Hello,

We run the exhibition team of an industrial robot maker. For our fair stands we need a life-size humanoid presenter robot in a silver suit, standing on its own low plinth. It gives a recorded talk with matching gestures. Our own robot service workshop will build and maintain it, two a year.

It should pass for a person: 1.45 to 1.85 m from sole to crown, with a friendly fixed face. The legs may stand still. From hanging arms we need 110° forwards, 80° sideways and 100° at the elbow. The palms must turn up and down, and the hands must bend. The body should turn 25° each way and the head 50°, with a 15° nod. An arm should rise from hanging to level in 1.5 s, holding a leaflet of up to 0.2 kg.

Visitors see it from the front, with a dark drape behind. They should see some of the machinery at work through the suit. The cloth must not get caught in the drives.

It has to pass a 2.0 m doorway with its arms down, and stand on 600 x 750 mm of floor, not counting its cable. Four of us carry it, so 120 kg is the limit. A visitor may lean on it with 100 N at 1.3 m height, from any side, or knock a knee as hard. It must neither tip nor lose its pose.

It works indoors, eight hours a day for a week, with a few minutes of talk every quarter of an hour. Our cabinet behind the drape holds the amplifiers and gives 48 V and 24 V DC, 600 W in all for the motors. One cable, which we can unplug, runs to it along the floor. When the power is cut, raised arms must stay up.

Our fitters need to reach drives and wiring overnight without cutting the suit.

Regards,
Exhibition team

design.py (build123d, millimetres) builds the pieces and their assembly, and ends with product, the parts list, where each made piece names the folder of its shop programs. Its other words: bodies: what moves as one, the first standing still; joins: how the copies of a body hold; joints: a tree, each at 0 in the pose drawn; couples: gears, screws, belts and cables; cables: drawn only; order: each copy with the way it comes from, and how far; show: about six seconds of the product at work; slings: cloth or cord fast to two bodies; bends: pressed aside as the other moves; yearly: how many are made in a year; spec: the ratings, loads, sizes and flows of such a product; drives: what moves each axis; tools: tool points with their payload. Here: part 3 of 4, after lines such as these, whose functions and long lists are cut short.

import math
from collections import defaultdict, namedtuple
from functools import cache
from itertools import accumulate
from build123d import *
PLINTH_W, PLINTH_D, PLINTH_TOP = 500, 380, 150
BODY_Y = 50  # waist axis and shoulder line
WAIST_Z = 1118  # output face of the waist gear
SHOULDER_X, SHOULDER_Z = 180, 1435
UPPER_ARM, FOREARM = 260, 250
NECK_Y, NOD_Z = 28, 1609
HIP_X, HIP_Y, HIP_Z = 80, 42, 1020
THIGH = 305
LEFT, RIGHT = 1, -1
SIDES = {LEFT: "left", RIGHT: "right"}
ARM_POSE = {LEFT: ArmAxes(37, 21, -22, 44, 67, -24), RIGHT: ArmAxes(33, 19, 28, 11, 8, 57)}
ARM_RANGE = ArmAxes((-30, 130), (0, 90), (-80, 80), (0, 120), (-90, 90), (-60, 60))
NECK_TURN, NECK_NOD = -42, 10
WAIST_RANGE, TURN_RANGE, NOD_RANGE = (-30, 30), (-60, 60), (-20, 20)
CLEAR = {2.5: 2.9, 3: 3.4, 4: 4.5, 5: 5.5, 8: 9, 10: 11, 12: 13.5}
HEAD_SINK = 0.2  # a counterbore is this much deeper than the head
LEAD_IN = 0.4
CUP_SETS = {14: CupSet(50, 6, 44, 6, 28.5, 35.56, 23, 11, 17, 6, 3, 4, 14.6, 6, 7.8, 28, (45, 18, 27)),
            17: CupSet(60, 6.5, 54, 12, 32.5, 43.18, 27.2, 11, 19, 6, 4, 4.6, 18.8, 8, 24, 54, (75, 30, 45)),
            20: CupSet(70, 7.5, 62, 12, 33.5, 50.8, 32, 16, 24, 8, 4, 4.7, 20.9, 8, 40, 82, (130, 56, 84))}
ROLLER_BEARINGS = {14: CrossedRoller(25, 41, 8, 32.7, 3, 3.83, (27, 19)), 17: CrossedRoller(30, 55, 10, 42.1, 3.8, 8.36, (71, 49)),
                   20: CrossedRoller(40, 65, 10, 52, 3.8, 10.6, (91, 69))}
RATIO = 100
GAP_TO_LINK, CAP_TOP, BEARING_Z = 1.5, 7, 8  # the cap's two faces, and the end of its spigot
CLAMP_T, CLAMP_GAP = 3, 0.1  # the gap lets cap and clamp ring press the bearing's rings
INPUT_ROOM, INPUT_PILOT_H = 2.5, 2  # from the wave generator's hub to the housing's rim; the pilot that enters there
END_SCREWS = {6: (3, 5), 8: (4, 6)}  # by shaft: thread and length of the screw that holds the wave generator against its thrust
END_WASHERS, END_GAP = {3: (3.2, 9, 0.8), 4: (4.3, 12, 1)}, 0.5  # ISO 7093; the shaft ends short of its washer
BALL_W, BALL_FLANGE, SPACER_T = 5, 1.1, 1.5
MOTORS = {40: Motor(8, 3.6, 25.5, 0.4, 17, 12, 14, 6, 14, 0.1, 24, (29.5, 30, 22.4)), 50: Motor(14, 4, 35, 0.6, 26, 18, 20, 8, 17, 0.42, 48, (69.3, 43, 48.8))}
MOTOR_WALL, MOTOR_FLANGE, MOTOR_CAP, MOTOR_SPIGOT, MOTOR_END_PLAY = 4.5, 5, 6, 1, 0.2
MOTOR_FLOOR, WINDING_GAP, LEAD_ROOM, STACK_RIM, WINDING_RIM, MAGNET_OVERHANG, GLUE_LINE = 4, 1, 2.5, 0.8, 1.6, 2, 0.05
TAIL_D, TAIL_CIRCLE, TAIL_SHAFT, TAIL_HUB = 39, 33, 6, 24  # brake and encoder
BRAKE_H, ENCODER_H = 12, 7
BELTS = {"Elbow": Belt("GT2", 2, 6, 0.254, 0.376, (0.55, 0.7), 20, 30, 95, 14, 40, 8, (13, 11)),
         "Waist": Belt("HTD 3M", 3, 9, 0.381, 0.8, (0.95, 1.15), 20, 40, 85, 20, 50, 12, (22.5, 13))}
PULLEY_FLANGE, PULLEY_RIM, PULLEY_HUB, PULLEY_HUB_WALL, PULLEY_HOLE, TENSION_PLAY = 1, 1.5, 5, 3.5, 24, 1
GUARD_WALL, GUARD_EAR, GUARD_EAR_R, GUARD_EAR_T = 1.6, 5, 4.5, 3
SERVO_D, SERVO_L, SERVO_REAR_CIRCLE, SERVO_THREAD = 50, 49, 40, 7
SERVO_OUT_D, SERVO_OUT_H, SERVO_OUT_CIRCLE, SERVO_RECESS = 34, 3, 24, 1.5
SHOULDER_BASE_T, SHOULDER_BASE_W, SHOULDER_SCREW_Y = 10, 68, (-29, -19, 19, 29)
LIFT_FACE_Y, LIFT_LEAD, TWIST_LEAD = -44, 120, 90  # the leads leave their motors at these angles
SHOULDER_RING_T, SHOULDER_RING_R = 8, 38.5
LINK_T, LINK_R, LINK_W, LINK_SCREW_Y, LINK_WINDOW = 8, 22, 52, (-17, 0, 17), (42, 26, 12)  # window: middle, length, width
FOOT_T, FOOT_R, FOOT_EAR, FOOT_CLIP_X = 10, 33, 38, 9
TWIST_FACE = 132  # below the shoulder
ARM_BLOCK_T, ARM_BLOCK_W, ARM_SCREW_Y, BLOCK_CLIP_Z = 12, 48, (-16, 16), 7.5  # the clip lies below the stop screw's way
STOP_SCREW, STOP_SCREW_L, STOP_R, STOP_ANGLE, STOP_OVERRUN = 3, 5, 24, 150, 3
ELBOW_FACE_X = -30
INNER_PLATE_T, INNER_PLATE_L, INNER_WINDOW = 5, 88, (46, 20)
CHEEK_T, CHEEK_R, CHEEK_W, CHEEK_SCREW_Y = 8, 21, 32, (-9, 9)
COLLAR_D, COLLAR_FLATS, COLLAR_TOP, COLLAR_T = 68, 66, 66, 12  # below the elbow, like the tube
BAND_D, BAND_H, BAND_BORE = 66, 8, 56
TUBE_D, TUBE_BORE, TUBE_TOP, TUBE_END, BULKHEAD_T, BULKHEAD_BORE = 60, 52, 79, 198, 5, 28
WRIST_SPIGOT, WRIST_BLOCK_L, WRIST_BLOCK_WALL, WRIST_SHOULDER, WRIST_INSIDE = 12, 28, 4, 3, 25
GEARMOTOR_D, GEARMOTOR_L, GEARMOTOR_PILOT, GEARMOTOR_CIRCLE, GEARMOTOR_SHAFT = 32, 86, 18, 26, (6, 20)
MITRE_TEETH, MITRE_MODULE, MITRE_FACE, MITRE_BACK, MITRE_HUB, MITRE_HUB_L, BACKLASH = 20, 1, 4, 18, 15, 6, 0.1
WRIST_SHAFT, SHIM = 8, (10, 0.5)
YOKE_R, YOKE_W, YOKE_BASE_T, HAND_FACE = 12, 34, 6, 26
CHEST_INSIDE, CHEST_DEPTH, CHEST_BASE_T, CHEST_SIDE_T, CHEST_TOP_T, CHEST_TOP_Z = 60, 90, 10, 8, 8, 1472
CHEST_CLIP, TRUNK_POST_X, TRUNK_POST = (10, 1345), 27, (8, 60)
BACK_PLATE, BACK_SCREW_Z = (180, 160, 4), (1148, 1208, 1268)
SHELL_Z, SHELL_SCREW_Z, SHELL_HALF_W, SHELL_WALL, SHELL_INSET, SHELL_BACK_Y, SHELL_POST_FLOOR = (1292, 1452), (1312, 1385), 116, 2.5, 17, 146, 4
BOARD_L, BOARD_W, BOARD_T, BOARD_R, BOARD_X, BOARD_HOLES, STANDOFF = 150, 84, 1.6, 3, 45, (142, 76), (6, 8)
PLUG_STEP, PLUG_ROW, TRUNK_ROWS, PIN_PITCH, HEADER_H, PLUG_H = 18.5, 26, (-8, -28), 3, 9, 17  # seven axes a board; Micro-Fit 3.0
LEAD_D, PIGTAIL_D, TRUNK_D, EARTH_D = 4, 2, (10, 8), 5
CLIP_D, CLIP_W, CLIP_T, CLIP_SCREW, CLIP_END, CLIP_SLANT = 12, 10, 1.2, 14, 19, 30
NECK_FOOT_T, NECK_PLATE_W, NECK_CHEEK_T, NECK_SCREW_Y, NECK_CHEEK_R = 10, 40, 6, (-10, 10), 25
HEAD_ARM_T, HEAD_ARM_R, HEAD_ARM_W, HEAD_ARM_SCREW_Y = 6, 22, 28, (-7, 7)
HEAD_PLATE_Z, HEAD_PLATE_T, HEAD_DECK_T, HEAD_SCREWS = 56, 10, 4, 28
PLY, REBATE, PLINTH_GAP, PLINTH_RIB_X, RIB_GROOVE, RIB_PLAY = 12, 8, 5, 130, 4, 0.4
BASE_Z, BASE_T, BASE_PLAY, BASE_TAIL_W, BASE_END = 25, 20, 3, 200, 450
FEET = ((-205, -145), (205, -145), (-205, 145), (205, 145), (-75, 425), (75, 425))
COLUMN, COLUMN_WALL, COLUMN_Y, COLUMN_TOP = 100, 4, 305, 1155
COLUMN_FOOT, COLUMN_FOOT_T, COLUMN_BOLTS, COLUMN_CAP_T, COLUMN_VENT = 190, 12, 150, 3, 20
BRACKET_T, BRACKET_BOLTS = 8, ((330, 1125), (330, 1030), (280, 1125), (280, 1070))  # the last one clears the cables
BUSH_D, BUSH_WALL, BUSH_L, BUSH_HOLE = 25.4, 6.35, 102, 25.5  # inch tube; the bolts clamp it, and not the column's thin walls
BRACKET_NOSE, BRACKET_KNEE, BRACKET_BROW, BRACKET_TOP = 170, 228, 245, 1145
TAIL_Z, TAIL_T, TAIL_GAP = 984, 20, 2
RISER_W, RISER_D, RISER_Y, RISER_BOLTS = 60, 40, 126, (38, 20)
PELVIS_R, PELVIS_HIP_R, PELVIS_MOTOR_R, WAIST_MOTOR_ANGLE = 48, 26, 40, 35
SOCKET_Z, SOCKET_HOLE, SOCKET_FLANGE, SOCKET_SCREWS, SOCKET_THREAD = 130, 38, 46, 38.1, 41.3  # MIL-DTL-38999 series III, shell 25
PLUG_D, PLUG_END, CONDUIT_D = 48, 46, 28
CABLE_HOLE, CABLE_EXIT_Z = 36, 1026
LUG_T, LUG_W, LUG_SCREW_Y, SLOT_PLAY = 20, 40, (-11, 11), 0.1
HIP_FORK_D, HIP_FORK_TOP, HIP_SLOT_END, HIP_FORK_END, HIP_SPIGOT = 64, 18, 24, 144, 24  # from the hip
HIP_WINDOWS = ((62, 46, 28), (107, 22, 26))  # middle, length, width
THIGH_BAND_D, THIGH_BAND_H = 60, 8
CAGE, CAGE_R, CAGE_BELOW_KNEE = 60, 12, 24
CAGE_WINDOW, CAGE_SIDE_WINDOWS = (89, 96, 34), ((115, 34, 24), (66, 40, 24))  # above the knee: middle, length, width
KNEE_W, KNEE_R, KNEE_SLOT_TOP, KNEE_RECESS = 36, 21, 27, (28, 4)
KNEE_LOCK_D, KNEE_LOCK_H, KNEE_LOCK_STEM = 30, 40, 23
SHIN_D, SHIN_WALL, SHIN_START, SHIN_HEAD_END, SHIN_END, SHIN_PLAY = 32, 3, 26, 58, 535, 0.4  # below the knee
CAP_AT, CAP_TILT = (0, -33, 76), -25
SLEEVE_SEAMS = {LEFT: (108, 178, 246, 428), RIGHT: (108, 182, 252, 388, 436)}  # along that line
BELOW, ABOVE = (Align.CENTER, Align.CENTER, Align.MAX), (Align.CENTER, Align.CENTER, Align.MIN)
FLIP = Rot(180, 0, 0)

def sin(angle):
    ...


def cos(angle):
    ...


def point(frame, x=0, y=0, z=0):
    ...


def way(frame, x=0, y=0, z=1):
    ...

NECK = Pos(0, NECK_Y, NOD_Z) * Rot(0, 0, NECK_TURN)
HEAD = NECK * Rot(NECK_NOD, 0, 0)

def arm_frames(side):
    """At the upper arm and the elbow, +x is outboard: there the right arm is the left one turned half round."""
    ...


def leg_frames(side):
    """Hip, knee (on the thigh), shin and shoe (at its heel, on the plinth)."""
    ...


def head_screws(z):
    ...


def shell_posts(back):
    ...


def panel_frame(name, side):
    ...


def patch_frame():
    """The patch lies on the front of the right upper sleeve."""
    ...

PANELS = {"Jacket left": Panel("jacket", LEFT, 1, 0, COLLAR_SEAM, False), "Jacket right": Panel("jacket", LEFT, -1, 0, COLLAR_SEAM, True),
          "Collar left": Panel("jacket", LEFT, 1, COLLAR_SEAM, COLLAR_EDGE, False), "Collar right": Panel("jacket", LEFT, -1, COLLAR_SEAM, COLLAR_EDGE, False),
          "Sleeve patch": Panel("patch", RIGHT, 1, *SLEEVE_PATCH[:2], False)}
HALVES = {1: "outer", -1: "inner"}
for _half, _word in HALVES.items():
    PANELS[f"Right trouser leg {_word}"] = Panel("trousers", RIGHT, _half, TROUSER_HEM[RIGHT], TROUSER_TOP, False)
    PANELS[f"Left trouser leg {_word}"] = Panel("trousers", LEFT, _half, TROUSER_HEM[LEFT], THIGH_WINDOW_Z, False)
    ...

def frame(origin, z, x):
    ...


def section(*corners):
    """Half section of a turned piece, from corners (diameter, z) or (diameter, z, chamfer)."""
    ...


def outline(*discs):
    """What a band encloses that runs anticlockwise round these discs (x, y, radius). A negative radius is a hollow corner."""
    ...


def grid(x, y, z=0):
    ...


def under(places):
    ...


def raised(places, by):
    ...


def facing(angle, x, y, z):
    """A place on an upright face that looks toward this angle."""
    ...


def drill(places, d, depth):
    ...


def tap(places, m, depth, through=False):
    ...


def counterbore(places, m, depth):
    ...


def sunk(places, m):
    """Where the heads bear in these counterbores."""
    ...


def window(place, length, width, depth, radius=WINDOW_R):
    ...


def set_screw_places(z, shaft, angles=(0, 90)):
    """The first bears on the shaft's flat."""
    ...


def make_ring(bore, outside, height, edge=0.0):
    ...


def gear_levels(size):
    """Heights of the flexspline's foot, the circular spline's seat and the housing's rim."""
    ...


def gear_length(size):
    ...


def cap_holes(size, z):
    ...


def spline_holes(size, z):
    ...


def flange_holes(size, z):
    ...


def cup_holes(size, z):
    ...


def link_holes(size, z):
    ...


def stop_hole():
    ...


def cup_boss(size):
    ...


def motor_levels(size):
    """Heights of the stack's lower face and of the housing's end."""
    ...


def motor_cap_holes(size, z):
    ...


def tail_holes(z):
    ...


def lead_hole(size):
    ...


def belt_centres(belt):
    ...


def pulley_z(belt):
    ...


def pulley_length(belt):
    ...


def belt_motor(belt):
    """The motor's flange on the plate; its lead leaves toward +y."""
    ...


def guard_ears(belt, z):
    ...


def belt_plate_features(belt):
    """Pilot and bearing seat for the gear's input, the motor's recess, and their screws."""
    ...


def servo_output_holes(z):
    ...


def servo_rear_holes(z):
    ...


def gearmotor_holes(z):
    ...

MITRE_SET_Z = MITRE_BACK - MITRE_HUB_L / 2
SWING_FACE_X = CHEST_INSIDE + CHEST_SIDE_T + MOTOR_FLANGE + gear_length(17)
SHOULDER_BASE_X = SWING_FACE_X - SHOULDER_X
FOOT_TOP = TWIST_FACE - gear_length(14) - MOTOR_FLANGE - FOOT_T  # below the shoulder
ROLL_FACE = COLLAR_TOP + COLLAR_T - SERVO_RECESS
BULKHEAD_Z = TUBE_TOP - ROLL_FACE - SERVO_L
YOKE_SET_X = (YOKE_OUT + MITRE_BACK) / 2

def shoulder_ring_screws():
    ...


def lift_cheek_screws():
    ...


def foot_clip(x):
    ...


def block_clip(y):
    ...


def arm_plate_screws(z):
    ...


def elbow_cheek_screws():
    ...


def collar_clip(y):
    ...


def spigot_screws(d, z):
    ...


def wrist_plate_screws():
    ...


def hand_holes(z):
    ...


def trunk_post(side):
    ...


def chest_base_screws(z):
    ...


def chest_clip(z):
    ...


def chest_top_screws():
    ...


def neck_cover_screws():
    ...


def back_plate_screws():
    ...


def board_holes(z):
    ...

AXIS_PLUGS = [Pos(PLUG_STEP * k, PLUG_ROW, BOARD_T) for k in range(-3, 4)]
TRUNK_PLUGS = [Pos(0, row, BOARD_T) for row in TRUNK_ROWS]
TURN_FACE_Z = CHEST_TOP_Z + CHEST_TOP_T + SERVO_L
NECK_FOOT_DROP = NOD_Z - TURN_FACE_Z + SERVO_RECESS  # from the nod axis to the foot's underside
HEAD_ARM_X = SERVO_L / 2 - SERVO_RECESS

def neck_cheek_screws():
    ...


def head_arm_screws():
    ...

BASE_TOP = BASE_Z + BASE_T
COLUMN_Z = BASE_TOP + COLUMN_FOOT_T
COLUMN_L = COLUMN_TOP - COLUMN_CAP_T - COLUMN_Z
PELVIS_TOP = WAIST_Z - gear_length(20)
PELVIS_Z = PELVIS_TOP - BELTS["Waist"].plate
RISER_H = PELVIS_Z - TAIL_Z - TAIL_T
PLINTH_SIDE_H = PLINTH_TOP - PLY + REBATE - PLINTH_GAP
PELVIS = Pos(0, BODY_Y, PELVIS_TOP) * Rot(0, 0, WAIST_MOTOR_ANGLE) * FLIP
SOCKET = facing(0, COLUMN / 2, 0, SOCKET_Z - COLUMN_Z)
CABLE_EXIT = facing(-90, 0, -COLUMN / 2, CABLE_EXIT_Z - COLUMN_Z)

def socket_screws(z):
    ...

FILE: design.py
def make_column():
    with BuildPart() as column:
        with BuildSketch():
            RectangleRounded(COLUMN, COLUMN, 2 * COLUMN_WALL)
            offset(amount=-COLUMN_WALL, mode=Mode.SUBTRACT)
        extrude(amount=COLUMN_L)
        drill([facing(0, COLUMN / 2, y - COLUMN_Y, z - COLUMN_Z) for y, z in BRACKET_BOLTS], BUSH_HOLE, COLUMN)
        drill([SOCKET], SOCKET_HOLE, COLUMN_WALL)
        tap([SOCKET * at for at in socket_screws(0)], 3, COLUMN_WALL, through=True)
        drill([CABLE_EXIT], CABLE_HOLE, COLUMN_WALL)
    return column.part


def make_column_bush():
    return make_ring(BUSH_D - 2 * BUSH_WALL, BUSH_D, BUSH_L)


def make_column_cap():
    with BuildPart() as cap:
        with BuildSketch():
            RectangleRounded(COLUMN - COLUMN_WALL, COLUMN - COLUMN_WALL, 1.5 * COLUMN_WALL)
        extrude(amount=COLUMN_CAP_T)
    return cap.part


def make_socket():
    """A wall-mounted MIL-DTL-38999 series III receptacle, shell 25; z = 0 lies on the column."""
    with BuildPart() as socket:
        with BuildSketch():
            RectangleRounded(SOCKET_FLANGE, SOCKET_FLANGE, 3)
        extrude(amount=3)
        revolve(section((0, -14), (SOCKET_HOLE - 1, -14, 0.5), (SOCKET_HOLE - 1, 1), (SOCKET_THREAD, 1), (SOCKET_THREAD, 21, 0.5), (0, 21)), Axis.Z)
        drill(socket_screws(3), 3.9, 3)
    return socket.part


def make_plug():
    """Its coupling ring and conduit fitting; z as for the socket."""
    with BuildPart() as plug:
        revolve(section((SOCKET_THREAD, 8), (PLUG_D, 8, 1), (PLUG_D, 28, 1), (SOCKET_HOLE, 28), (SOCKET_HOLE, 36), (CONDUIT_D + 6, 39), (CONDUIT_D + 6, PLUG_END, 1), (0, PLUG_END),
                        (0, 21), (SOCKET_THREAD, 21)), Axis.Z)
        with Locations((0, 0, 18)), PolarLocations(PLUG_D / 2 + 2, 12):
            Cylinder(3, 24, mode=Mode.SUBTRACT)
    return plug.part


def make_grommet():
    with BuildPart() as grommet:
        d, lip = CABLE_HOLE, CABLE_HOLE + 6
        revolve(section((d - 6, 2, 0.8), (lip, 2, 0.8), (lip, 0), (d, 0), (d, -COLUMN_WALL), (lip - 3, -COLUMN_WALL), (d, -COLUMN_WALL - 2), (d - 6, -COLUMN_WALL - 2, 0.8)), Axis.Z)
    return grommet.part


def make_bracket_cheek():
    """Its x and y are the robot's y and z."""
    back, shelf, r = COLUMN_Y + COLUMN / 2, TAIL_Z + TAIL_T, 6
    with BuildPart() as cheek:
        extrude(outline((BRACKET_NOSE, TAIL_Z + 4, 0), (back - r, TAIL_Z + 4 + r, r), (back - r, BRACKET_TOP - r, r), (BRACKET_BROW + r, BRACKET_TOP - r, r),
                        (BRACKET_KNEE - r, shelf + r - 4, -r), (BRACKET_NOSE, shelf - 4, 0)), BRACKET_T, dir=(0, 0, 1))
        drill([Pos(*at, BRACKET_T) for at in BRACKET_BOLTS], CLEAR[12], BRACKET_T)
    return cheek.part


def riser_bolts(z):
    return grid(*RISER_BOLTS, z)


def make_bracket_tail():
    """From the riser's middle."""
    front, back, half = -RISER_D / 2, COLUMN_Y - COLUMN / 2 - TAIL_GAP - RISER_Y, BUSH_L / 2
    with BuildPart() as tail:
        extrude(outline((half, back, 0), (-half, back, 0), (10 - half, front + 10, 10), (half - 10, front + 10, 10)), TAIL_T, dir=(0, 0, 1))
        tap(riser_bolts(TAIL_T), 8, TAIL_T, through=True)
    return tail.part


def make_riser():
    with BuildPart() as riser:
        Box(RISER_W, RISER_D, RISER_H, align=ABOVE)
        drill(riser_bolts(RISER_H), CLEAR[8], RISER_H)
    return riser.part


def pelvis_bolts():
    return [Pos(0, RISER_Y) * at for at in riser_bolts(PELVIS_TOP)]


def lug_screws(side):
    return [Pos(side * HIP_X, HIP_Y + y, PELVIS_TOP) for y in LUG_SCREW_Y]


def make_pelvis_plate():
    belt, inward = BELTS["Waist"], PELVIS.inverse()
    motor, rear, half = point(PELVIS, belt_centres(belt)), RISER_Y + RISER_D / 2 - 6, RISER_W / 2 - 6
    discs = [(0, BODY_Y, PELVIS_R), (-HIP_X, HIP_Y, PELVIS_HIP_R), (-half, rear, 6), (half, rear, 6), (motor.X, motor.Y, PELVIS_MOTOR_R), (HIP_X, HIP_Y, PELVIS_HIP_R)]
    with BuildPart() as plate:
        extrude(outline(*[(*tuple(point(inward, x, y))[:2], r) for x, y, r in discs]), belt.plate, dir=(0, 0, 1))
        belt_plate_features(belt)
        drill([inward * at for at in pelvis_bolts() + lug_screws(LEFT) + lug_screws(RIGHT)], CLEAR[8], belt.plate)
    return plate.part


def make_plinth_top():
    """Its underside is up."""
    with BuildPart() as top:
        Box(PLINTH_W, PLINTH_D, PLY - REBATE, align=ABOVE)
        Box(PLINTH_W - 2 * PLY, PLINTH_D - 2 * PLY, PLY, align=ABOVE)
        with Locations(*[(x * PLINTH_RIB_X, 0, PLY) for x in SIDES]):
            Box(PLY + RIB_PLAY, PLINTH_D, RIB_GROOVE, align=BELOW, mode=Mode.SUBTRACT)
    return top.part


def make_plinth_wall(back):
    """Front or back, inside up, with rebates for the sides; y = 0 is its lower edge."""
    lower_edge = (Align.CENTER, Align.MIN, Align.MIN)
    with BuildPart() as wall:
        Box(PLINTH_W, PLINTH_SIDE_H, PLY - REBATE, align=lower_edge)
        Box(PLINTH_W - 2 * PLY, PLINTH_SIDE_H, PLY, align=lower_edge)
        if back:  # over the base plate's tail
            window(Pos(0, 0, PLY), BASE_TAIL_W + 2 * BASE_PLAY, 2 * (BASE_TOP + BASE_PLAY - PLINTH_GAP), PLY)
    return wall.part


def make_plinth_board(length, height):
    with BuildPart() as board:
        Box(length, height, PLY, align=(Align.CENTER, Align.MIN, Align.MIN))
    return board.part


def make_plinth_side():
    return make_plinth_board(PLINTH_D - 2 * (PLY - REBATE), PLINTH_SIDE_H)


def make_plinth_rib():
    """It stands on the base plate"""
    return make_plinth_board(PLINTH_D - 2 * PLY, PLINTH_TOP - PLY + RIB_GROOVE - BASE_TOP)


# ================================================================ Legs, set by hand and clamped
CAGE_TOP = THIGH - HIP_FORK_END - THIGH_BAND_H  # above the knee
CAGE_ROOF, CAGE_FLOOR = CAGE_WINDOW[0] + CAGE_WINDOW[1] / 2, CAGE_WINDOW[0] - CAGE_WINDOW[1] / 2
HIP_SCREW = facing(0, HIP_FORK_D / 2, 0, 0)
KNEE_SCREW = facing(0, CAGE / 2, 0, 0)
SHIN_BOLT = (SHIN_START + SHIN_HEAD_END) / 2


def make_hip_lug():
    """+x is up."""
    top, half, t = PELVIS_Z - HIP_Z, LUG_W / 2, LUG_T - SLOT_PLAY
    with BuildPart() as lug:
        extrude(outline((0, 0, half), (top, -half, 0), (top, half, 0)), t, dir=(0, 0, 1))
        drill([Pos(0, 0, t)], CLEAR[10], t)
        tap([facing(0, top, y, t / 2) for y in LUG_SCREW_Y], 8, 15)
    return lug.part


def make_hip_fork():
    """From the hip; its axis is x."""
    spigot = -HIP_FORK_END - THIGH_BAND_H + 1
    with BuildPart() as fork:
        revolve(section((0, HIP_FORK_TOP), (HIP_FORK_D, HIP_FORK_TOP, 2), (HIP_FORK_D, -HIP_FORK_END, 1), (HIP_SPIGOT - 0.1, -HIP_FORK_END), (HIP_SPIGOT - 0.1, spigot, LEAD_IN), (0, spigot)), Axis.Z)
        window(facing(90, 0, HIP_FORK_D / 2, 0) * Pos(-HIP_SLOT_END, 0, 0), 4 * HIP_SLOT_END, LUG_T, HIP_FORK_D)
        for middle, length, width in HIP_WINDOWS:
            window(facing(90, 0, HIP_FORK_D / 2, -middle), length, width, HIP_FORK_D)
        counterbore([HIP_SCREW], 10, HIP_FORK_D / 2)
        tap([HIP_SCREW * Pos(0, 0, -HIP_FORK_D) * FLIP], 10, HIP_FORK_D / 2, through=True)
        tap([Pos(0, 0, spigot) * FLIP], 10, 22)
    return fork.part


def make_thigh_band():
    return make_ring(HIP_SPIGOT, THIGH_BAND_D, THIGH_BAND_H, LEAD_IN)


def make_thigh_cage():
    """From the knee; its axis is x."""
    middle, length, width = CAGE_WINDOW
    with BuildPart() as cage:
        with BuildSketch(Plane.XY.offset(-CAGE_BELOW_KNEE)):
            RectangleRounded(CAGE, CAGE, CAGE_R)
        extrude(amount=CAGE_TOP + CAGE_BELOW_KNEE)
        window(facing(90, 0, CAGE / 2, middle), length, width, CAGE)
        window(facing(90, 0, CAGE / 2, -KNEE_SLOT_TOP), 4 * KNEE_SLOT_TOP, KNEE_W, CAGE)
        for middle, length, width in CAGE_SIDE_WINDOWS:
            window(facing(0, CAGE / 2, 0, middle), length, width, CAGE)
        drill([KNEE_SCREW], CLEAR[10], CAGE / 2)
        drill([KNEE_SCREW], *KNEE_RECESS)
        tap([KNEE_SCREW * Pos(0, 0, -CAGE) * FLIP], 10, CAGE / 2, through=True)
        drill([Pos(0, 0, CAGE_TOP)], CLEAR[10], CAGE_TOP - CAGE_ROOF)
        tap([Pos(0, 0, KNEE_SLOT_TOP) * FLIP], 12, CAGE_FLOOR - KNEE_SLOT_TOP, through=True)
    return cage.part


def make_knee_lock():
    """A knurled screw whose tip, at z = 0, bears on the shin's head."""
    head, top = KNEE_LOCK_STEM, KNEE_LOCK_STEM + KNEE_LOCK_H
    with BuildPart() as lock:
        revolve(section((0, 0), (12, 0, 1.3), (12, head - 3), (9.4, head - 3), (9.4, head), (KNEE_LOCK_D, head, 1), (KNEE_LOCK_D, top, 2), (0, top)), Axis.Z)
    return lock.part


def make_shin_head():
    """The knee's axis is z, and +x is down."""
    t = KNEE_W - SLOT_PLAY
    with BuildPart() as head:
        extrude(outline((0, 0, KNEE_R), (SHIN_HEAD_END, -KNEE_R, 0), (SHIN_HEAD_END, KNEE_R, 0)), t, dir=(0, 0, 1))
        drill([Pos(0, 0, t)], CLEAR[10], t)
        drill([facing(0, SHIN_HEAD_END, 0, t / 2)], SHIN_D + SHIN_PLAY, SHIN_HEAD_END - SHIN_START)
        drill([facing(90, SHIN_BOLT, KNEE_R, t / 2)], CLEAR[5], 2 * KNEE_R)
    return head.part


def make_shin_tube():
    """z = 0 is its upper end."""
    with BuildPart() as tube:
        Cylinder(SHIN_D / 2, SHIN_END - SHIN_START, align=BELOW)
        Hole(SHIN_D / 2 - SHIN_WALL)
        drill([facing(90, 0, SHIN_D / 2, SHIN_START - SHIN_BOLT)], CLEAR[5], SHIN_D)
    return tube.part


# ================================================================ Where each copy goes, and in what order
PLACES, BODIES, SCREWS = defaultdict(list), defaultdict(list, stand=[]), {}
JOINS, JOINTS, COUPLES, DRIVES, TOOLS, ORDER, SLINGS, BENDS = [], [], [], [], [], [], [], []
CLIPS, SOCKETS = {}, {}  # where the cables are held, and where they end
STANDARDS = {"Cap screw": "ISO4762", "Countersunk screw": "ISO10642"}
# Small screws stretch too little to stay tight on moving links. Liquid thread lock would crack the encoders' cases.
LOCKING = {2.5: ", nylon patch", **dict.fromkeys((3, 4, 5), ", thread lock")}
SET_SCREW = "Set screw M3x4" + LOCKING[3]


def xyz(vector):
    return [round(c, 5) for c in vector]


def copy(piece, body, at):
    PLACES[piece].append(at)
    BODIES[body].append(f"{piece}-{len(PLACES[piece])}")
    return BODIES[body][-1]


class Bench:
    """A group that is put together on its own. A piece comes from the +z of its place, or from z = -1."""

    def __init__(self, name):
        self.name, self.steps = name, []

    def step(self, names, at, z=1, travel=80, **how):
        self.steps.append({"put": names, **(how or {"from": xyz(way(at, z=z)), "travel": travel} if self.steps else {})})

    def put(self, piece, body, at, z=1, travel=80, **how):
        name = copy(piece, body, at)
        self.step([name], at, z, travel, **how)
        return name

    def unit(self, parts, at, z=1, travel=80):
        """The parts (piece, body) of one bought unit."""
        names = [copy(piece, body, at) for piece, body in parts]
        self.step(names, at, z, travel)
        return names

    def several(self, piece, body, at, places, travel=60):
        names, ways = [], defaultdict(list)
        for place in places:
            names.append(copy(piece, body, at * place))
            ways[tuple(round(c, 3) for c in way(place))].append((names[-1], place))
        for copies in ways.values():
            self.step([name for name, _ in copies], at * copies[0][1], 1, travel)
        return names

    def screws(self, m, length, body, at, places, kind="Cap screw", travel=60):
        piece = f"{kind} M{m}x{length}" + LOCKING.get(m, "")
        SCREWS[piece] = f"{STANDARDS[kind]} M{m}x{length}"
        return self.several(piece, body, at, places, length + travel)

    def fit(self, other, at, z=1, travel=120):
        ORDER.append({"group": other.name, "steps": other.steps})
        self.step([f"@{other.name}"], at, z, travel)

    def clip(self, name, body, at, turn):
        """A cable clip on a tapped hole."""
        self.loop(name, body, at * Rot(0, 0, turn))
        self.screws(4, 10, body, at, [Pos(0, 0, 2 * CLIP_T)], travel=20)

    def loop(self, name, body, at):
        self.put("Cable clip", body, at, travel=30)
        CLIPS[name] = (body, at * Pos(-CLIP_SCREW, 0, CLIP_D / 2 + CLIP_T))


def join(a, b, how):
    JOINS.append([a, b, how])


def hinge(name, on, moves, at, axis, limits=None, pose=0):
    JOINTS.append({"name": name, "type": "hinge", "on": on, "moves": moves, "at": xyz(at.position), "axis": xyz(axis), **({"range": [a - pose for a in limits]} if limits else {})})


def drive(joint, by, rated, peak, speed, brake=False):
    DRIVES.append({"joint": joint, "by": by, "rated": rated, "peak": peak, "speed": speed, "brake": brake})


def ball_bearing(bench, name, on, turns, at, z):
    return bench.unit([(f"{name} outer ring", on), (f"{name} inner ring", turns)], at, z)


def press_bearings(bearings, seats, shaft):
    for (outer, inner), bore in zip(bearings, seats):
        join(outer, bore, "press")  # a push fit in an H7 bore, which a shoulder or its flange locates
        join(inner, shaft, "press")


def bearing_name(bore, flanged=False):
    return f"Flanged bearing F68{bore}" if flanged else f"Ball bearing 68{bore}"


def build_gear(name, size, fixed, turned, on, moves):
    """Housing, output bearing, hub and both splines. fixed and turned are its frame on either side of the joint."""
    s, bearing, (foot, spline_seat, _) = CUP_SETS[size], ROLLER_BEARINGS[size], gear_levels(size)
    bench, lid = Bench(f"{name} gear"), Bench(f"{name} gear cap")
    bench.put(f"Gear housing {size}", on, fixed)
    bench.unit([(f"Crossed roller bearing {size} outer ring", on), (f"Crossed roller bearing {size} inner ring", moves)], fixed * Pos(0, 0, BEARING_Z), -1)
    join(lid.put(f"Gear cap {size}", on, fixed), lid.put(f"Shaft seal {size}", on, fixed * Pos(0, 0, GAP_TO_LINK), -1), "press")
    bench.fit(lid, fixed, -1)
    bench.screws(3, 8, on, fixed, sunk(cap_holes(size, GAP_TO_LINK), 3))
    bench.put(f"Gear hub {size}", moves, turned, -1)
    bench.put(f"Clamp ring {size}", moves, turned * Pos(0, 0, foot - CLAMP_T))
    flexspline = bench.put(f"Flexspline {size}", moves, turned * Pos(0, 0, foot))
    bench.screws(s.out_m, 12, moves, turned, cup_holes(size, foot + cup_boss(size)))
    bench.put(f"Circular spline {size}", on, fixed * Pos(0, 0, spline_seat))
    bench.screws(3, 12, on, fixed, spline_holes(size, spline_seat + s.width))
    return bench, flexspline


def fit_wave_generator(bench, size, body, rim):
    s, at = CUP_SETS[size], rim * Pos(0, 0, -INPUT_ROOM)
    (m, length), face = END_SCREWS[s.shaft], at * Pos(0, 0, -s.hub_top - s.width) * FLIP
    generator = bench.put(f"Wave generator {size}", body, at, -1)
    bench.put(f"End washer M{m}", body, face, travel=30)
    bench.screws(m, length, body, face, [Pos(0, 0, END_WASHERS[m][2])])
    bench.several(SET_SCREW, body, at, set_screw_places(-s.hub_top / 2, s.shaft), 40)
    return generator


def build_motor(name, size, shaft_piece, braked, at, on):
    """Stator, rotor, bearings, brake and encoder in their housing. The rotor is a body of its own."""
    m, (stack, end), turns = MOTORS[size], motor_levels(size), f"{name} rotor"
    bench, core, kit = Bench(f"{name} motor"), Bench(turns), at * Pos(0, 0, stack)
    housing = bench.put(f"Motor housing {size}", on, at)
    stator, _ = bench.unit([(f"Stator {size} stack", on), (f"Stator {size} windings", on)], kit)
    shaft, magnets = core.put(shaft_piece, turns, at), core.put(f"Magnet rotor {size}", turns, kit)
    join(stator, housing, "glue")
    join(magnets, shaft, "glue")
    front = ball_bearing(core, bearing_name(m.shaft), on, turns, at * Pos(0, 0, MOTOR_FLOOR - BALL_W), -1)
    rear = ball_bearing(core, bearing_name(TAIL_SHAFT), on, turns, at * Pos(0, 0, end - MOTOR_SPIGOT), 1)
    bench.fit(core, at)
    cap = bench.put(f"Motor cap {size}", on, at * Pos(0, 0, end))
    press_bearings([front, rear], [housing, cap], shaft)
    bench.screws(2.5, 12, on, at, motor_cap_holes(size, end + MOTOR_CAP))
    z = end + MOTOR_CAP
    for unit, height in [("Brake", BRAKE_H)] * braked + [("Encoder", ENCODER_H)]:
        _, disc = bench.unit([(f"{unit} case", on), (f"{unit} disc", turns)], at * Pos(0, 0, z))
        join(disc, shaft, "glue")  # retaining compound; the flat drives it
        SOCKETS[f"{name} {unit.lower()}"] = (on, at * facing(0, TAIL_D / 2, 0, z + height / 2))
        z += height
    bench.screws(2.5, 25 if braked else 12, on, at, tail_holes(z))
    SOCKETS[name] = (on, at * lead_hole(size))
    join(bench.put("Lead sleeve", on, at * lead_hole(size) * Pos(0, 0, -MOTOR_WALL), travel=20), housing, "glue")  # the lead is glued in with it
    return bench, [stator, magnets]

def direct_axis(name, size, shaft_piece, braked, fixed, turned, on, moves, axis, lead_turn=0):
    """A gear with its motor in line. The screws that hold both come with the plate that carries them."""
    gear, turns = MOTORS[size].gear, f"{name} rotor"
    rim = fixed * Pos(0, 0, gear_length(gear)) * Rot(0, 0, lead_turn)
    bench, flexspline = build_gear(name, gear, fixed, turned, on, moves)
    motor, by = build_motor(name, size, shaft_piece, braked, rim, on)
    motor.put(f"Spacer ring {MOTORS[size].shaft}", turns, rim * Pos(0, 0, -INPUT_ROOM), -1)
    generator = fit_wave_generator(motor, gear, turns, rim)
    bench.fit(motor, fixed)
    hinge(turns, on, turns, fixed, axis)
    COUPLES.append({"follows": turns, "drive": name, "ratio": -RATIO, "between": [generator, flexspline], "unit": True})
    return bench, by


def belt_axis(name, stage, plate_piece, fixed, turned, on, moves, axis, braked, lead_turn=0):
    """A gear and its motor side by side on a plate, with the belt under a guard behind it."""
    belt, turns, idles = BELTS[stage], f"{name} rotor", f"{name} input"
    bore, plate = CUP_SETS[belt.gear].shaft, fixed * Pos(0, 0, gear_length(belt.gear))
    bench, wheels, motor_at = Bench(f"{name} drive"), Bench(f"{name} belt"), plate * belt_motor(belt) * Rot(0, 0, lead_turn)
    carrier = bench.put(plate_piece, on, plate)
    near = ball_bearing(bench, bearing_name(bore, True), on, idles, plate * Pos(0, 0, -BALL_FLANGE), -1)
    shaft = bench.put(f"{stage} input shaft", idles, plate, -1)
    far = ball_bearing(bench, bearing_name(bore, True), on, idles, plate * Pos(0, 0, belt.plate + BALL_FLANGE) * FLIP, -1)
    press_bearings([near, far], [carrier, carrier], shaft)
    generator = fit_wave_generator(bench, belt.gear, idles, plate)
    gear, flexspline = build_gear(name, belt.gear, fixed, turned, on, moves)
    bench.fit(gear, fixed, -1)
    bench.screws(3, 14, on, plate, flange_holes(belt.gear, belt.plate - (3 + HEAD_SINK) * (belt.gear == 20)))
    motor, by = build_motor(name, belt.motor, f"{stage} motor shaft", braked, motor_at, on)
    bench.fit(motor, motor_at)
    bench.screws(3, 12, on, motor_at, flange_holes(MOTORS[belt.motor].gear, MOTOR_FLANGE))
    bench.put(f"Spacer ring {bore}", idles, plate * Pos(0, 0, belt.plate + BALL_FLANGE))
    large_at = plate * Pos(0, 0, pulley_z(belt))
    small_at = motor_at * Pos(0, 0, -pulley_z(belt)) * FLIP
    large, small = copy(f"{stage} gear pulley", idles, large_at), copy(f"{stage} motor pulley", turns, small_at)
    wheels.step([large, small], plate)
    band = wheels.put(f"{stage} timing belt", on, large_at * Pos(0, 0, PULLEY_FLANGE + 0.5), in_place="wound")  # endless, and laid round both pulleys
    bench.fit(wheels, plate)
    for body, at in ((idles, large_at), (turns, small_at)):
        bench.several(SET_SCREW, body, at, set_screw_places(pulley_length(belt) - PULLEY_HUB / 2, bore), 20)
    bench.put(f"{stage} belt guard", on, plate * Pos(0, 0, belt.plate))
    bench.screws(3, 10, on, plate, guard_ears(belt, belt.plate + GUARD_EAR_T))
    hinge(idles, on, idles, fixed, axis)
    hinge(turns, on, turns, motor_at, axis)
    COUPLES.append({"follows": idles, "drive": name, "ratio": -RATIO, "between": [generator, flexspline], "unit": True})
    COUPLES.append({"follows": turns, "drive": idles, "between": [small, large], "belt": band})
    return bench, by


def on_hub(bench, size, piece, body, turned, thickness):
    """A link's plate comes onto a gear's hub."""
    m, at = CUP_SETS[size].out_m, turned * FLIP
    name = bench.put(piece, body, at)
    bench.screws(m, thickness + 2, body, at, sunk(link_holes(size, thickness), m))
    return name


def servo(bench, case_body, case_at, output_body, output_at, z):
    names = [copy("Strain wave servo case", case_body, case_at), copy("Strain wave servo output", output_body, output_at)]
    bench.step(names, case_at, z, 100)
    return names


def build_forearm(side):
    """From the collar under the elbow to the hand."""
    arm, name = arm_frames(side), SIDES[side]
    link, fore, hand, spindle = (f"{name} {body}" for body in ("elbow link", "forearm", "hand", "wrist spindle"))
    wrist, block, tube = arm.fore * Pos(0, 0, -FOREARM), arm.fore * Pos(0, 0, -TUBE_END), arm.fore * Pos(0, 0, -TUBE_TOP)

    grip, across = Bench(f"{name} hand"), arm.hand * frame((0, 0, 0), (1, 0, 0), (0, 0, 1))
    grip.put("Wrist yoke", hand, arm.hand)
    palm = grip.put(f"{name.title()} hand", hand, arm.hand * Pos(0, 0, -HAND_FACE), -1)
    grip.several("Tapping screw 2.9x16", hand, arm.hand, hand_holes(YOKE_BASE_T - HAND_FACE))
    driven = grip.put(f"Mitre gear {WRIST_SHAFT}", hand, across, path=[xyz(way(arm.hand) * 50)])
    shaft = grip.put("Wrist shaft", hand, across)
    grip.several(SET_SCREW, hand, across, [at for z in (MITRE_SET_Z, YOKE_SET_X, -YOKE_SET_X) for at in set_screw_places(z, WRIST_SHAFT, [0])], 30)
    plates = [wrist * frame((x * WRIST_INSIDE, 0, 0), (x, 0, 0), (0, 0, 1)) for x in SIDES]
    for k, at in enumerate(plates):
        cheek = Bench(f"{name} wrist side {k + 1}")
        grip.put("Shim ring", hand, at * Pos(0, 0, -BALL_FLANGE - SHIM[1]))
        plate = cheek.put("Wrist side plate", fore, at)
        press_bearings([ball_bearing(cheek, bearing_name(WRIST_SHAFT, True), fore, hand, at * Pos(0, 0, -BALL_FLANGE), -1)], [plate], shaft)
        grip.fit(cheek, at, travel=40)

    end, face = Bench(f"{name} wrist"), block * Pos(0, 0, WRIST_BLOCK_WALL - WRIST_BLOCK_L)
    mesh = Rot(0, 0, ARM_POSE[side].wrist + 180 / MITRE_TEETH)
    end.put("Wrist block", fore, block)
    gearmotor = [copy("Wrist gear motor case", fore, face), copy("Wrist gear motor shaft", spindle, face * mesh)]
    end.step(gearmotor, face)
    end.screws(3, 8, fore, block, gearmotor_holes(-WRIST_BLOCK_L))
    driver = end.put(f"Mitre gear {GEARMOTOR_SHAFT[0]}", spindle, wrist * mesh, -1)
    end.several(SET_SCREW, spindle, wrist * mesh, set_screw_places(MITRE_SET_Z, GEARMOTOR_SHAFT[0], [0]), 40)
    end.fit(grip, wrist, -1)
    for at in plates:
        end.screws(4, 12, fore, at, wrist_plate_screws())

    bench, collar = Bench(f"{name} forearm"), arm.elbow * Pos(0, 0, -COLLAR_TOP - COLLAR_T)
    case_at = arm.fore * Pos(0, 0, -ROLL_FACE) * FLIP
    join(bench.put("Forearm tube", fore, tube), bench.put("Forearm band", fore, tube * Pos(0, 0, -BAND_H)), "press")
    roll = servo(bench, fore, case_at, link, arm.elbow * Pos(0, 0, -ROLL_FACE) * FLIP, -1)
    bench.screws(3, 12, fore, tube, under(servo_rear_holes(BULKHEAD_Z - BULKHEAD_T)), travel=80)
    bench.put("Elbow collar", link, collar)
    bench.screws(3, 14, link, collar, sunk(servo_output_holes(COLLAR_T), 3))
    bench.fit(end, block, -1)
    bench.screws(3, 10, fore, block, spigot_screws(TUBE_D, 0), "Countersunk screw", 20)
    bench.clip(f"{name} elbow", link, collar * collar_clip(side), 90)

    hinge(f"{name} roll", link, fore, arm.elbow, way(arm.elbow, z=side), ARM_RANGE.roll, ARM_POSE[side].roll)
    hinge(f"{name} wrist", fore, hand, wrist, way(wrist, -1, 0, 0), ARM_RANGE.wrist, ARM_POSE[side].wrist)
    hinge(spindle, fore, spindle, wrist, way(wrist))
    COUPLES.append({"follows": spindle, "drive": f"{name} wrist", "ratio": 1, "between": [driver, driven]})
    drive(f"{name} roll", roll, 5, 11, 180)
    drive(f"{name} wrist", gearmotor, 2, 4, 180)
    TOOLS.append({"on": palm, "at": xyz(point(arm.hand, 0, 14, -HAND_FACE - 70)), "payload_kg": 0.2})  # a leaflet clipped to the stiff hand
    return bench, palm


def build_arm(side):
    """From the lift cheek down."""
    arm, name, pose = arm_frames(side), SIDES[side], ARM_POSE[side]
    link, upper, lower = (f"{name} {body}" for body in ("lift link", "upper arm", "elbow link"))
    fixed, turned = arm.lift * Pos(0, 0, -TWIST_FACE) * Rot(0, 0, 90 - 90 * side), arm.upper * Pos(0, 0, -TWIST_FACE)
    axis, foot = way(arm.lift, z=side), arm.lift * Pos(0, 0, -FOOT_TOP - FOOT_T)
    hinge(f"{name} twist", link, upper, fixed, axis, ARM_RANGE.twist, pose.twist)
    bench, by = direct_axis(f"{name} twist", 40, "Twist motor shaft", False, fixed, turned, link, upper, axis, side * TWIST_LEAD)
    drive(f"{name} twist", by, 7, 21, 120)
    bench.put("Lift foot", link, foot)
    bench.screws(3, 20, link, foot, flange_holes(14, FOOT_T))
    bench.screws(STOP_SCREW, STOP_SCREW_L, link, fixed, [stop_hole()])
    on_hub(bench, 14, "Arm block", upper, turned, ARM_BLOCK_T)

    elbow_fixed = arm.upper * frame((ELBOW_FACE_X, 0, -UPPER_ARM), (1, 0, 0), (0, 0, 1))
    elbow_turned, axis = arm.elbow * frame((ELBOW_FACE_X, 0, 0), (1, 0, 0), (0, 0, -1)), way(arm.upper, -side, 0, 0)
    hinge(f"{name} elbow", upper, lower, elbow_fixed, axis, ARM_RANGE.elbow, pose.elbow)
    elbow, by = belt_axis(f"{name} elbow", "Elbow", "Upper arm drive plate", elbow_fixed, elbow_turned, upper, lower, axis, True, 90 + 90 * side)
    drive(f"{name} elbow", by, CUP_SETS[14].rated, CUP_SETS[14].peak, 120, True)
    bench.fit(elbow, elbow_fixed)
    bench.screws(5, 10, upper, elbow_fixed, sunk(arm_plate_screws(gear_length(14) + BELTS["Elbow"].plate), 5))
    inner = bench.put("Upper arm inner plate", upper, elbow_fixed * FLIP)
    bench.screws(4, 12, upper, elbow_fixed * FLIP, arm_plate_screws(INNER_PLATE_T), "Countersunk screw")
    cheek = on_hub(bench, 14, "Elbow cheek", lower, elbow_turned, CHEEK_T)
    forearm, palm = build_forearm(side)
    bench.fit(forearm, elbow_turned)
    bench.screws(5, 12, lower, elbow_turned * FLIP, sunk(elbow_cheek_screws(), 5))

    lift_cheek = lift_frame(side) * FLIP
    bench.put("Lift cheek", link, lift_cheek)
    bench.screws(5, 12, link, lift_cheek, sunk(lift_cheek_screws(), 5))
    bench.clip(f"{name} link", link, foot * foot_clip(side), -side * (90 + CLIP_SLANT))
    bench.clip(f"{name} upper arm", upper, turned * FLIP * block_clip(-side), -side * (90 - CLIP_SLANT))
    return bench, inner, cheek, palm


def lift_frame(side):
    return arm_frames(side).lift * frame((0, LIFT_FACE_Y, 0), (0, 1, 0), (0, 0, -1))


def build_shoulder(main, side):
    """A side of the chest with the swing gear."""
    arm, name, pose = arm_frames(side), SIDES[side], ARM_POSE[side]
    shoulder, outboard = f"{name} shoulder", arm.swing * Rot(0, 90 - 90 * side, 0)
    fixed, turned = frame((side * SWING_FACE_X, BODY_Y, SHOULDER_Z), (-side, 0, 0), (0, 1, 0)), outboard * frame((SHOULDER_BASE_X, 0, 0), (-1, 0, 0), (0, 1, 0))
    plate = frame((side * (CHEST_INSIDE + CHEST_SIDE_T / 2) - CHEST_SIDE_T / 2, BODY_Y, SHOULDER_Z), (1, 0, 0), (0, 1, 0))
    outer_face = plate * Pos(0, 0, CHEST_SIDE_T * (side == LEFT))
    axis, s = Vector(-1, 0, 0), CUP_SETS[17]
    hinge(f"{name} swing", "chest", shoulder, arm.swing, axis, ARM_RANGE.swing, pose.swing)
    bench, by = direct_axis(f"{name} swing", 50, "Shoulder motor shaft", True, fixed, turned, "chest", shoulder, axis)
    drive(f"{name} swing", by, s.rated, s.peak, 90, True)
    bench.put("Chest side plate", "chest", plate, -side)
    bench.screws(3, 20, "chest", fixed, flange_holes(17, gear_length(17) + MOTOR_FLANGE + CHEST_SIDE_T))
    on_hub(bench, 17, "Shoulder base", shoulder, turned, SHOULDER_BASE_T)
    bench.clip(f"{name} chest", "chest", outer_face * chest_clip(0) * Rot(90 - 90 * side, 0, 0), 180)

    fixed, axis = outboard * frame((0, LIFT_FACE_Y, 0), (0, 1, 0), (1, 0, 0)), way(arm.swing, 0, -side, 0)
    ring_at = fixed * Pos(0, 0, gear_length(17) + MOTOR_FLANGE)
    hinge(f"{name} lift", shoulder, f"{name} lift link", arm.swing, axis, ARM_RANGE.lift, pose.lift)
    lift, by = direct_axis(f"{name} lift", 50, "Shoulder motor shaft", True, fixed * Rot(0, 0, LIFT_LEAD * side), lift_frame(side), shoulder, f"{name} lift link", axis)
    drive(f"{name} lift", by, s.rated, s.peak, 90, True)
    lift.put("Shoulder ring", shoulder, ring_at)
    lift.screws(3, 20, shoulder, ring_at, flange_holes(17, SHOULDER_RING_T))
    bench.fit(lift, fixed)
    bench.screws(5, 16, shoulder, ring_at, shoulder_ring_screws())
    main.fit(bench, plate, side)
    main.screws(5, 16, "chest", outer_face, chest_base_screws(0) if side == LEFT else under(chest_base_screws(0)))


def build_neck(main):
    top, bench = Pos(0, NECK_Y, CHEST_TOP_Z), Bench("neck")
    foot, nod = NECK * Pos(0, 0, -NECK_FOOT_DROP), frame((SERVO_L / 2, 0, 0), (-1, 0, 0), (0, 0, 1))
    cheek, head_arm = NECK * frame((-SERVO_L / 2, 0, 0), (-1, 0, 0), (0, 0, -1)), HEAD * frame((HEAD_ARM_X, 0, 0), (1, 0, 0), (0, 0, 1))
    bench.put("Chest top plate", "chest", top)
    turn = servo(bench, "chest", Pos(0, NECK_Y, TURN_FACE_Z) * FLIP, "neck", foot * Pos(0, 0, SERVO_RECESS) * FLIP, -1)
    bench.screws(3, 14, "chest", top, under(servo_rear_holes(0)))
    bench.put("Neck foot", "neck", foot)
    bench.screws(3, 12, "neck", foot, sunk(servo_output_holes(NECK_FOOT_T), 3))
    bench.put("Neck cheek", "neck", cheek)
    bench.screws(4, 12, "neck", cheek, neck_cheek_screws())
    nodder = servo(bench, "neck", NECK * nod, "head", HEAD * nod, -1)
    bench.screws(3, 12, "neck", cheek, servo_rear_holes(NECK_CHEEK_T))
    bench.put("Head arm", "head", head_arm)
    bench.screws(3, 10, "head", head_arm, servo_output_holes(HEAD_ARM_T))
    bench.put("Head plate", "head", HEAD * Pos(0, 0, HEAD_PLATE_Z))
    bench.screws(4, 12, "head", head_arm, head_arm_screws())
    bench.put("Neck cover", "chest", Pos(0, NECK_Y, NOD_Z), travel=220)
    bench.several("Tapping screw 2.9x16", "chest", top, neck_cover_screws())
    main.fit(bench, top)
    main.screws(5, 16, "chest", top, chest_top_screws())
    hinge("neck turn", "chest", "neck", NECK, Vector(0, 0, 1), TURN_RANGE, NECK_TURN)
    hinge("neck nod", "neck", "head", NECK, way(NECK, 1, 0, 0), NOD_RANGE, NECK_NOD)
    drive("neck turn", turn, 5, 11, 90)
    drive("neck nod", nodder, 5, 11, 60)


BACK = frame((0, BODY_Y + CHEST_DEPTH / 2, BACK_SCREW_Z[1]), (0, 1, 0), (0, 0, 1))


def board_frame(side):
    """Its row of axis plugs lies outboard."""
    return BACK * Pos(0, side * BOARD_X, BACK_PLATE[2] + STANDOFF[1]) * Rot(0, 0, 90 - 90 * side)


def build_chest(main, turned):
    on_hub(main, 20, "Chest base plate", "chest", turned, CHEST_BASE_T)
    for side in SIDES:
        build_shoulder(main, side)
    build_neck(main)
    main.put("Chest back plate", "chest", BACK, travel=60)
    main.screws(4, 12, "chest", BACK, back_plate_screws())
    for side in SIDES:
        main.several("Board spacer", "chest", board_frame(side), board_holes(-STANDOFF[1]))
        bench = Bench(f"{SIDES[side]} board")
        board = bench.put("Junction board", "chest", board_frame(side))
        for kind, places in (("Axis", AXIS_PLUGS), ("Trunk", TRUNK_PLUGS)):
            for at in places:  # the plugs come with their leads, after the board is fitted
                join(bench.unit([(f"{kind} header", "chest"), (f"{kind} plug", "chest")], board_frame(side) * at)[0], board, "solder")
        main.fit(bench, board_frame(side), travel=60)
        main.screws(3, 14, "chest", board_frame(side), board_holes(BOARD_T))
        post = Pos(0, BODY_Y, WAIST_Z) * trunk_post(side)  # two clips on it take the pull of the trunks off their plugs
        main.put("Trunk post", "chest", post, travel=30)
        for k in (0, 1):
            main.loop(f"{SIDES[side]} trunk {k + 1}", "chest", post * Pos(0, 0, TRUNK_POST[1] + 2 * CLIP_T * k) * Rot(0, 0, 90 * side + 180 * k))
        main.screws(4, 70, "chest", post, [Pos(0, 0, TRUNK_POST[1] + 4 * CLIP_T)], travel=20)
    at, shells = Pos(0, BODY_Y, SHOULDER_Z), []
    for back, piece in enumerate(("Chest shell", "Back shell")):
        shells.append(main.put(piece, "chest", at, path=[[0, 100 if back else -100, 0]]))
        main.screws(4, 12, "chest", at, raised(shell_posts(back), SHELL_POST_FLOOR))
    return shells


def build_stand(main):
    main.put("Base plate", "stand", Pos(0, 0, BASE_Z))
    main.several("Nut M10", "stand", Pos(), under([Pos(*at, BASE_Z) for at in FEET]))
    main.step([copy("Levelling foot", "stand", Pos(*at)) for at in FEET], FLIP)
    post, column = Bench("column"), Pos(0, COLUMN_Y, COLUMN_Z)  # MIG fillet welds, like the bracket
    foot, tube = post.put("Column foot", "stand", Pos(0, COLUMN_Y, BASE_TOP)), post.put("Column", "stand", column)
    join(tube, foot, "weld")
    join(post.put("Column cap", "stand", column * Pos(0, 0, COLUMN_L)), tube, "weld")
    for at in BRACKET_BOLTS:
        join(post.put("Column bush", "stand", facing(0, -BUSH_L / 2, *at), travel=120), tube, "weld")
    main.fit(post, column)
    main.screws(12, 30, "stand", Pos(0, COLUMN_Y, COLUMN_Z), grid(COLUMN_BOLTS, COLUMN_BOLTS))
    main.put("Cable grommet", "stand", column * CABLE_EXIT)
    main.put("Base socket", "stand", column * SOCKET)
    main.screws(3, 8, "stand", column * SOCKET, socket_screws(3))
    main.put("Base plug", "stand", column * SOCKET)

    arm = Bench("bracket")  # tacked while it is bolted to the column, so that it fits the bushes
    tail = arm.put("Bracket tail", "stand", Pos(0, RISER_Y, TAIL_Z))
    for x, z in ((BUSH_L / 2, 1), (-BUSH_L / 2 - BRACKET_T, -1)):
        join(arm.put("Bracket cheek", "stand", frame((x, 0, 0), (1, 0, 0), (0, 1, 0)), z), tail, "weld")
    main.fit(arm, facing(-90, 0, 0, 0))
    main.screws(12, 130, "stand", Pos(), [facing(0, BUSH_L / 2 + BRACKET_T, *at) for at in BRACKET_BOLTS])
    main.several("Nut M12", "stand", Pos(), [facing(180, -BUSH_L / 2 - BRACKET_T, *at) for at in BRACKET_BOLTS])

    box = Bench("plinth")
    top = box.put("Plinth top", "stand", Pos(0, 0, PLINTH_TOP) * FLIP)
    upright_boards = [("Plinth rib", frame((x * PLINTH_RIB_X + PLY / 2, 0, BASE_TOP), (-1, 0, 0), (0, -1, 0))) for x in SIDES]
    upright_boards += [("Plinth side", frame((x * PLINTH_W / 2, 0, PLINTH_GAP), (-x, 0, 0), (0, -x, 0))) for x in SIDES]
    upright_boards += [(piece, frame((0, y * PLINTH_D / 2, PLINTH_GAP), (0, -y, 0), (y, 0, 0))) for y, piece in ((-1, "Plinth front"), (1, "Plinth back"))]
    boards = [box.put(piece, "stand", at, path=[[0, 0, -160]]) for piece, at in upright_boards]
    for k, board in enumerate(boards):
        for other in [top, *boards[4:] * (k < 4)]:
            join(board, other, "glue")
    for rib in boards[:2]:
        join(rib, "Base plate-1", "rests")
    main.fit(box, Pos())


def build_pelvis(main):
    fixed, turned = PELVIS * Pos(0, 0, -gear_length(20)), Pos(0, BODY_Y, WAIST_Z) * FLIP
    hinge("waist", "stand", "chest", fixed, Vector(0, 0, 1), WAIST_RANGE)
    bench, by = belt_axis("waist", "Waist", "Pelvis plate", fixed, turned, "stand", "chest", Vector(0, 0, 1), False, 180)
    drive("waist", by, CUP_SETS[20].rated, CUP_SETS[20].peak, 45)
    for side in SIDES:
        bench.put("Hip lug", "stand", frame((side * HIP_X - (LUG_T - SLOT_PLAY) / 2, HIP_Y, HIP_Z), (1, 0, 0), (0, 0, 1)), path=[[0, 0, -60]])
        bench.screws(8, 25, "stand", Pos(), lug_screws(side))
    main.put("Riser", "stand", Pos(0, RISER_Y, TAIL_Z + TAIL_T))
    main.fit(bench, Pos())
    main.screws(8, 70, "stand", Pos(), pelvis_bolts())
    return turned


def build_leg(side):
    (hip, knee, shin, shoe), name = leg_frames(side), SIDES[side]
    bench, outboard = Bench(f"{name} leg"), Rot(0, 0, 90 - 90 * side)
    bench.put("Hip fork", "stand", hip * outboard)
    bench.put("Thigh band", "stand", knee * Pos(0, 0, CAGE_TOP), -1)
    cage = bench.put("Thigh cage", "stand", knee * outboard, -1)
    SCREWS["Cap screw M10x35"] = "ISO4762 M10x35"
    bench.put("Cap screw M10x35", "stand", knee * Pos(0, 0, CAGE_ROOF) * FLIP, path=[[0, 0, -40], xyz(way(knee, 0, -1, 0) * 60)])
    bench.put("Shin head", "stand", shin * frame(((SLOT_PLAY - KNEE_W) / 2, 0, 0), (1, 0, 0), (0, 0, -1)), path=[[0, 0, -60]])
    bench.screws(10, 55, "stand", knee * outboard, raised([KNEE_SCREW], -KNEE_RECESS[1]))
    bench.put("Knee lock screw", "stand", knee * Pos(0, 0, KNEE_R), path=[[0, 0, 22], xyz(way(knee, 0, -1, 0) * 60)])
    tube = bench.put("Shin tube", "stand", shin * Pos(0, 0, -SHIN_START), -1)
    bench.screws(5, 50, "stand", shin, [facing(-90, 0, -KNEE_R, -SHIN_BOLT)])
    bench.put("Nut M5", "stand", shin * facing(90, 0, KNEE_R, -SHIN_BOLT))
    slipper = Bench(f"{name} shoe")
    sole, _ = slipper.unit([(f"{name.title()} shoe sole", "stand"), (f"{name.title()} shoe upper", "stand")], shoe)
    foot = slipper.put(f"{name.title()} foot", "stand", shoe)
    join(foot, sole, "glue")
    join(foot, tube, "glue")
    bench.fit(slipper, shin, -1)
    return bench, cage, hip * outboard


def sew_on(bench, garment_name, body, halves=HALVES.values()):
    names = []
    for piece in (f"{garment_name} {half}" for half in halves):
        panel = PANELS[piece]
        names.append(bench.put(piece, body, panel_frame(panel.garment, panel.side), panel.half, 160))
    join(*names, "sew")
    return names


def seam(upper, lower):
    for a, b in zip(upper, lower):
        join(a, b, "sew")


def pushed_aside(panels, bodies, pieces):
    BENDS.extend([f"{panel}-1", other] for panel in PANELS if panel.startswith(panels) for body in bodies for other in BODIES[body] if other.startswith(pieces))


def build_robot():
    main = Bench("robot")
    build_stand(main)
    waist = build_pelvis(main)
    for side, name in SIDES.items():
        leg, cage, hip = build_leg(side)
        dress_leg(leg, side, cage)
        main.fit(leg, facing(-90, 0, 0, 0), travel=300)
        main.screws(10, 50, "stand", hip, sunk([HIP_SCREW], 10))
    jacket = dress_chest(main, *build_chest(main, waist))
    for side, name in SIDES.items():
        arm, inner_plate, cheek, palm = build_arm(side)
        sleeve = dress_arm(arm, side, inner_plate, cheek, palm)
        main.fit(arm, lift_frame(side), -1, 80)
        main.screws(4, LINK_T + 2, f"{name} lift link", lift_frame(side) * FLIP, sunk(link_holes(17, LINK_T), 4))
        dress_shoulder(main, side, jacket, sleeve)
    head = main.put("Head", "head", HEAD, travel=160)
    main.screws(4, 12, "head", HEAD, head_screws(HEAD_PLATE_Z + HEAD_PLATE_T + HEAD_DECK_T), travel=140)
    join(main.put("Cap", "head", HEAD, path=[xyz(way(HEAD * Rot(CAP_TILT, 0, 0)) * 150)]), head, "clamp")  # its strap grips the head
    pushed_aside("Collar", ["head"], head)
    motor, gear = ("Motor", "Brake", "Encoder", "Cap screw M2.5"), ("Gear cap", "Gear housing", "Cap screw M3x8")
    for name in SIDES.values():
        pushed_aside(f"{name.title()} sleeve head", [f"{name} shoulder", f"{name} lift rotor"], (*motor, *gear, "Shoulder motor shaft", "Shoulder ring"))
        pushed_aside(f"{name.title()} sleeve head top", [f"{name} lift link"], "Lift cheek")
        pushed_aside(f"{name.title()} sleeve head back", [f"{name} lift link"], (*gear, "Shaft seal"))
        pushed_aside(f"{name.title()} lower sleeve", [f"{name} upper arm"], (*motor, "Upper arm", "Stator"))
    ORDER.extend(main.steps)


# The suit comes off for service. Its "glue" joins are pads of hook tape, and the "sew" joins down the jacket's front and round the armholes are zips
def dress_leg(bench, side, cage):
    name = SIDES[side].title()
    sections = [sew_on(bench, f"{name} trouser {part}", "stand") for part in ("leg", "thigh")[:1 + (side == LEFT)]]
    if side == LEFT:
        seam(*sections)
    for half in sections[-1]:
        join(half, cage, "glue")


def dress_chest(main, front_shell, back_shell):
    jacket, collar = (sew_on(main, part, "chest", SIDES.values()) for part in ("Jacket", "Collar"))
    seam(jacket, collar)
    for half in jacket:
        join(half, back_shell, "glue")
    return dict(zip(SIDES, jacket))


def dress_arm(bench, side, inner_plate, cheek, palm):
    name = SIDES[side]
    upper_arm, link = f"{name} upper arm", f"{name} elbow link"
    parts = list(zip(("upper sleeve", "sleeve elbow", "lower sleeve", "cuff"), (upper_arm, upper_arm, link, link)))[:len(SLEEVE_SEAMS[side]) - 1]
    sections = [sew_on(bench, f"{name.title()} {part}", body) for part, body in parts]
    for above, below in zip(sections, sections[1:]):
        seam(above, below)
    join(sections[0][1], inner_plate, "glue")
    join(sections[2][1], cheek, "glue")
    SLINGS.extend([half, upper_arm, link] for half in sections[1])
    if side == RIGHT:
        patch = bench.put("Sleeve patch", upper_arm, patch_frame())
        for half in sections[0]:
            join(patch, half, "sew")
    return sections[0]


def dress_shoulder(main, side, jacket, sleeve):
    name = SIDES[side]
    for half in sew_on(main, f"{name.title()} sleeve head", "chest", ("top", "back")):
        for other in (jacket[side], *sleeve):
            join(half, other, "sew")
        SLINGS.append([half, "chest", f"{name} upper arm"])


build_robot()


# ================================================================ Cables
# The cabinet, which is left out, holds supplies, fuses and amplifiers. Its two stop buttons open the contactor of both motor rails, and drop the brakes.
#   48 V, 10 A   five amplifiers, 4.4 A a phase and 8 A for a second: waist, both swings, both lifts. Each phase has two contacts in the base socket
#   24 V, 6 A    four amplifiers, 2.7 A a phase and 8 A for a second: twists and elbows. Each phase has two contacts in the base socket
#                six amplifiers, 2 A a phase and 6 A for a second: rolls, wrists, neck turn and nod
#   24 V, 2 A    six brake outputs, 0.2 A each: swings, lifts, elbows; and each board's 5 V, 0.5 A regulator for seven absolute encoders
#   5 V, 0.2 A   the waist's encoder
# A power and a signal trunk rise in the column to each junction board. From there one hybrid lead (three phases, brake, 5 V, 0 V, a data pair)
# runs to each axis, and its pigtails branch off to brake and encoder. The waist's lead comes straight from the socket. The screens earth the frame.
CABLES = []
# Bows that leave the leads long enough for the ends of the ranges: outboard, behind and below the joint above
TWIST_SLACK = {LEFT: ((25, 56, -101), (44, 39, -112), (38, 25, -125)), RIGHT: ((28, 51, -101), (32, 48, -119), (30, 47, -123))}
ELBOW_SLACK = {LEFT: ((-2, 54, -180), (34, 40, -220), (-10, 38, -268), (30, 40, -24)), RIGHT: ((-12, 62, -190), (14, 88, -222), (-12, 90, -262), (12, 86, -26))}


def cable(d, stations):
    """stations: (body, point) or (body, point, direction). Without one, it heads the way of the circle through its neighbours."""
    through = []
    for k, (body, at, *heading) in enumerate(stations):
        if not heading:
            before, after = at - stations[k - 1][1], stations[k + 1][1] - at
            heading = [before * after.length ** 2 + after * before.length ** 2]
        through.append([body, [round(c, 1) for c in at], [round(c, 3) for c in Vector(heading[0]).normalized()]])
    CABLES.append({"d": d, "finish": "black rubber", "through": through})


def into_socket(name, depth=0, straight=4):
    body, at = SOCKETS[name]
    return [(body, point(at, z=straight), way(at, z=-1)), (body, point(at, z=-depth), way(at, z=-1))]


def through_clip(name, slot, count, down):
    """A lead's place among those that a clip holds."""
    body, at = CLIPS[name]
    heading, r = way(at, 0, 1, 0) * math.copysign(1, way(at, 0, 1, 0).dot(down)), 0.6 * LEAD_D / sin(180 / count) * 0.87
    middle = point(at, r * cos(360 * slot / count), 0, r * sin(360 * slot / count))
    return [(body, middle + heading * (end * CLIP_W / 2), heading) for end in (-1, 1)]


def motor_lead(name, stations):
    cable(LEAD_D, stations + into_socket(name, MOTOR_WALL + WINDING_RIM, 3))
    body, hole = SOCKETS[name]
    for k, unit in enumerate(part for part in (f"{name} brake", f"{name} encoder") if part in SOCKETS):
        at, out = SOCKETS[unit][1], way(hole)
        back = (hole.position - at.position - out * (hole.position - at.position).dot(out)).normalized()
        crest = at.position + out * ((hole.position - at.position).dot(out) + 4 + 2 * k) + back * 7
        cable(PIGTAIL_D, [(body, at.position, out), (body, crest, back), (body, point(hole, z=4 + 2 * k) - back * (LEAD_D / 2 - 0.5), back)])


def from_plug(side, place):
    return "chest", point(board_frame(side) * place, z=PLUG_H), (0, 1, 0)
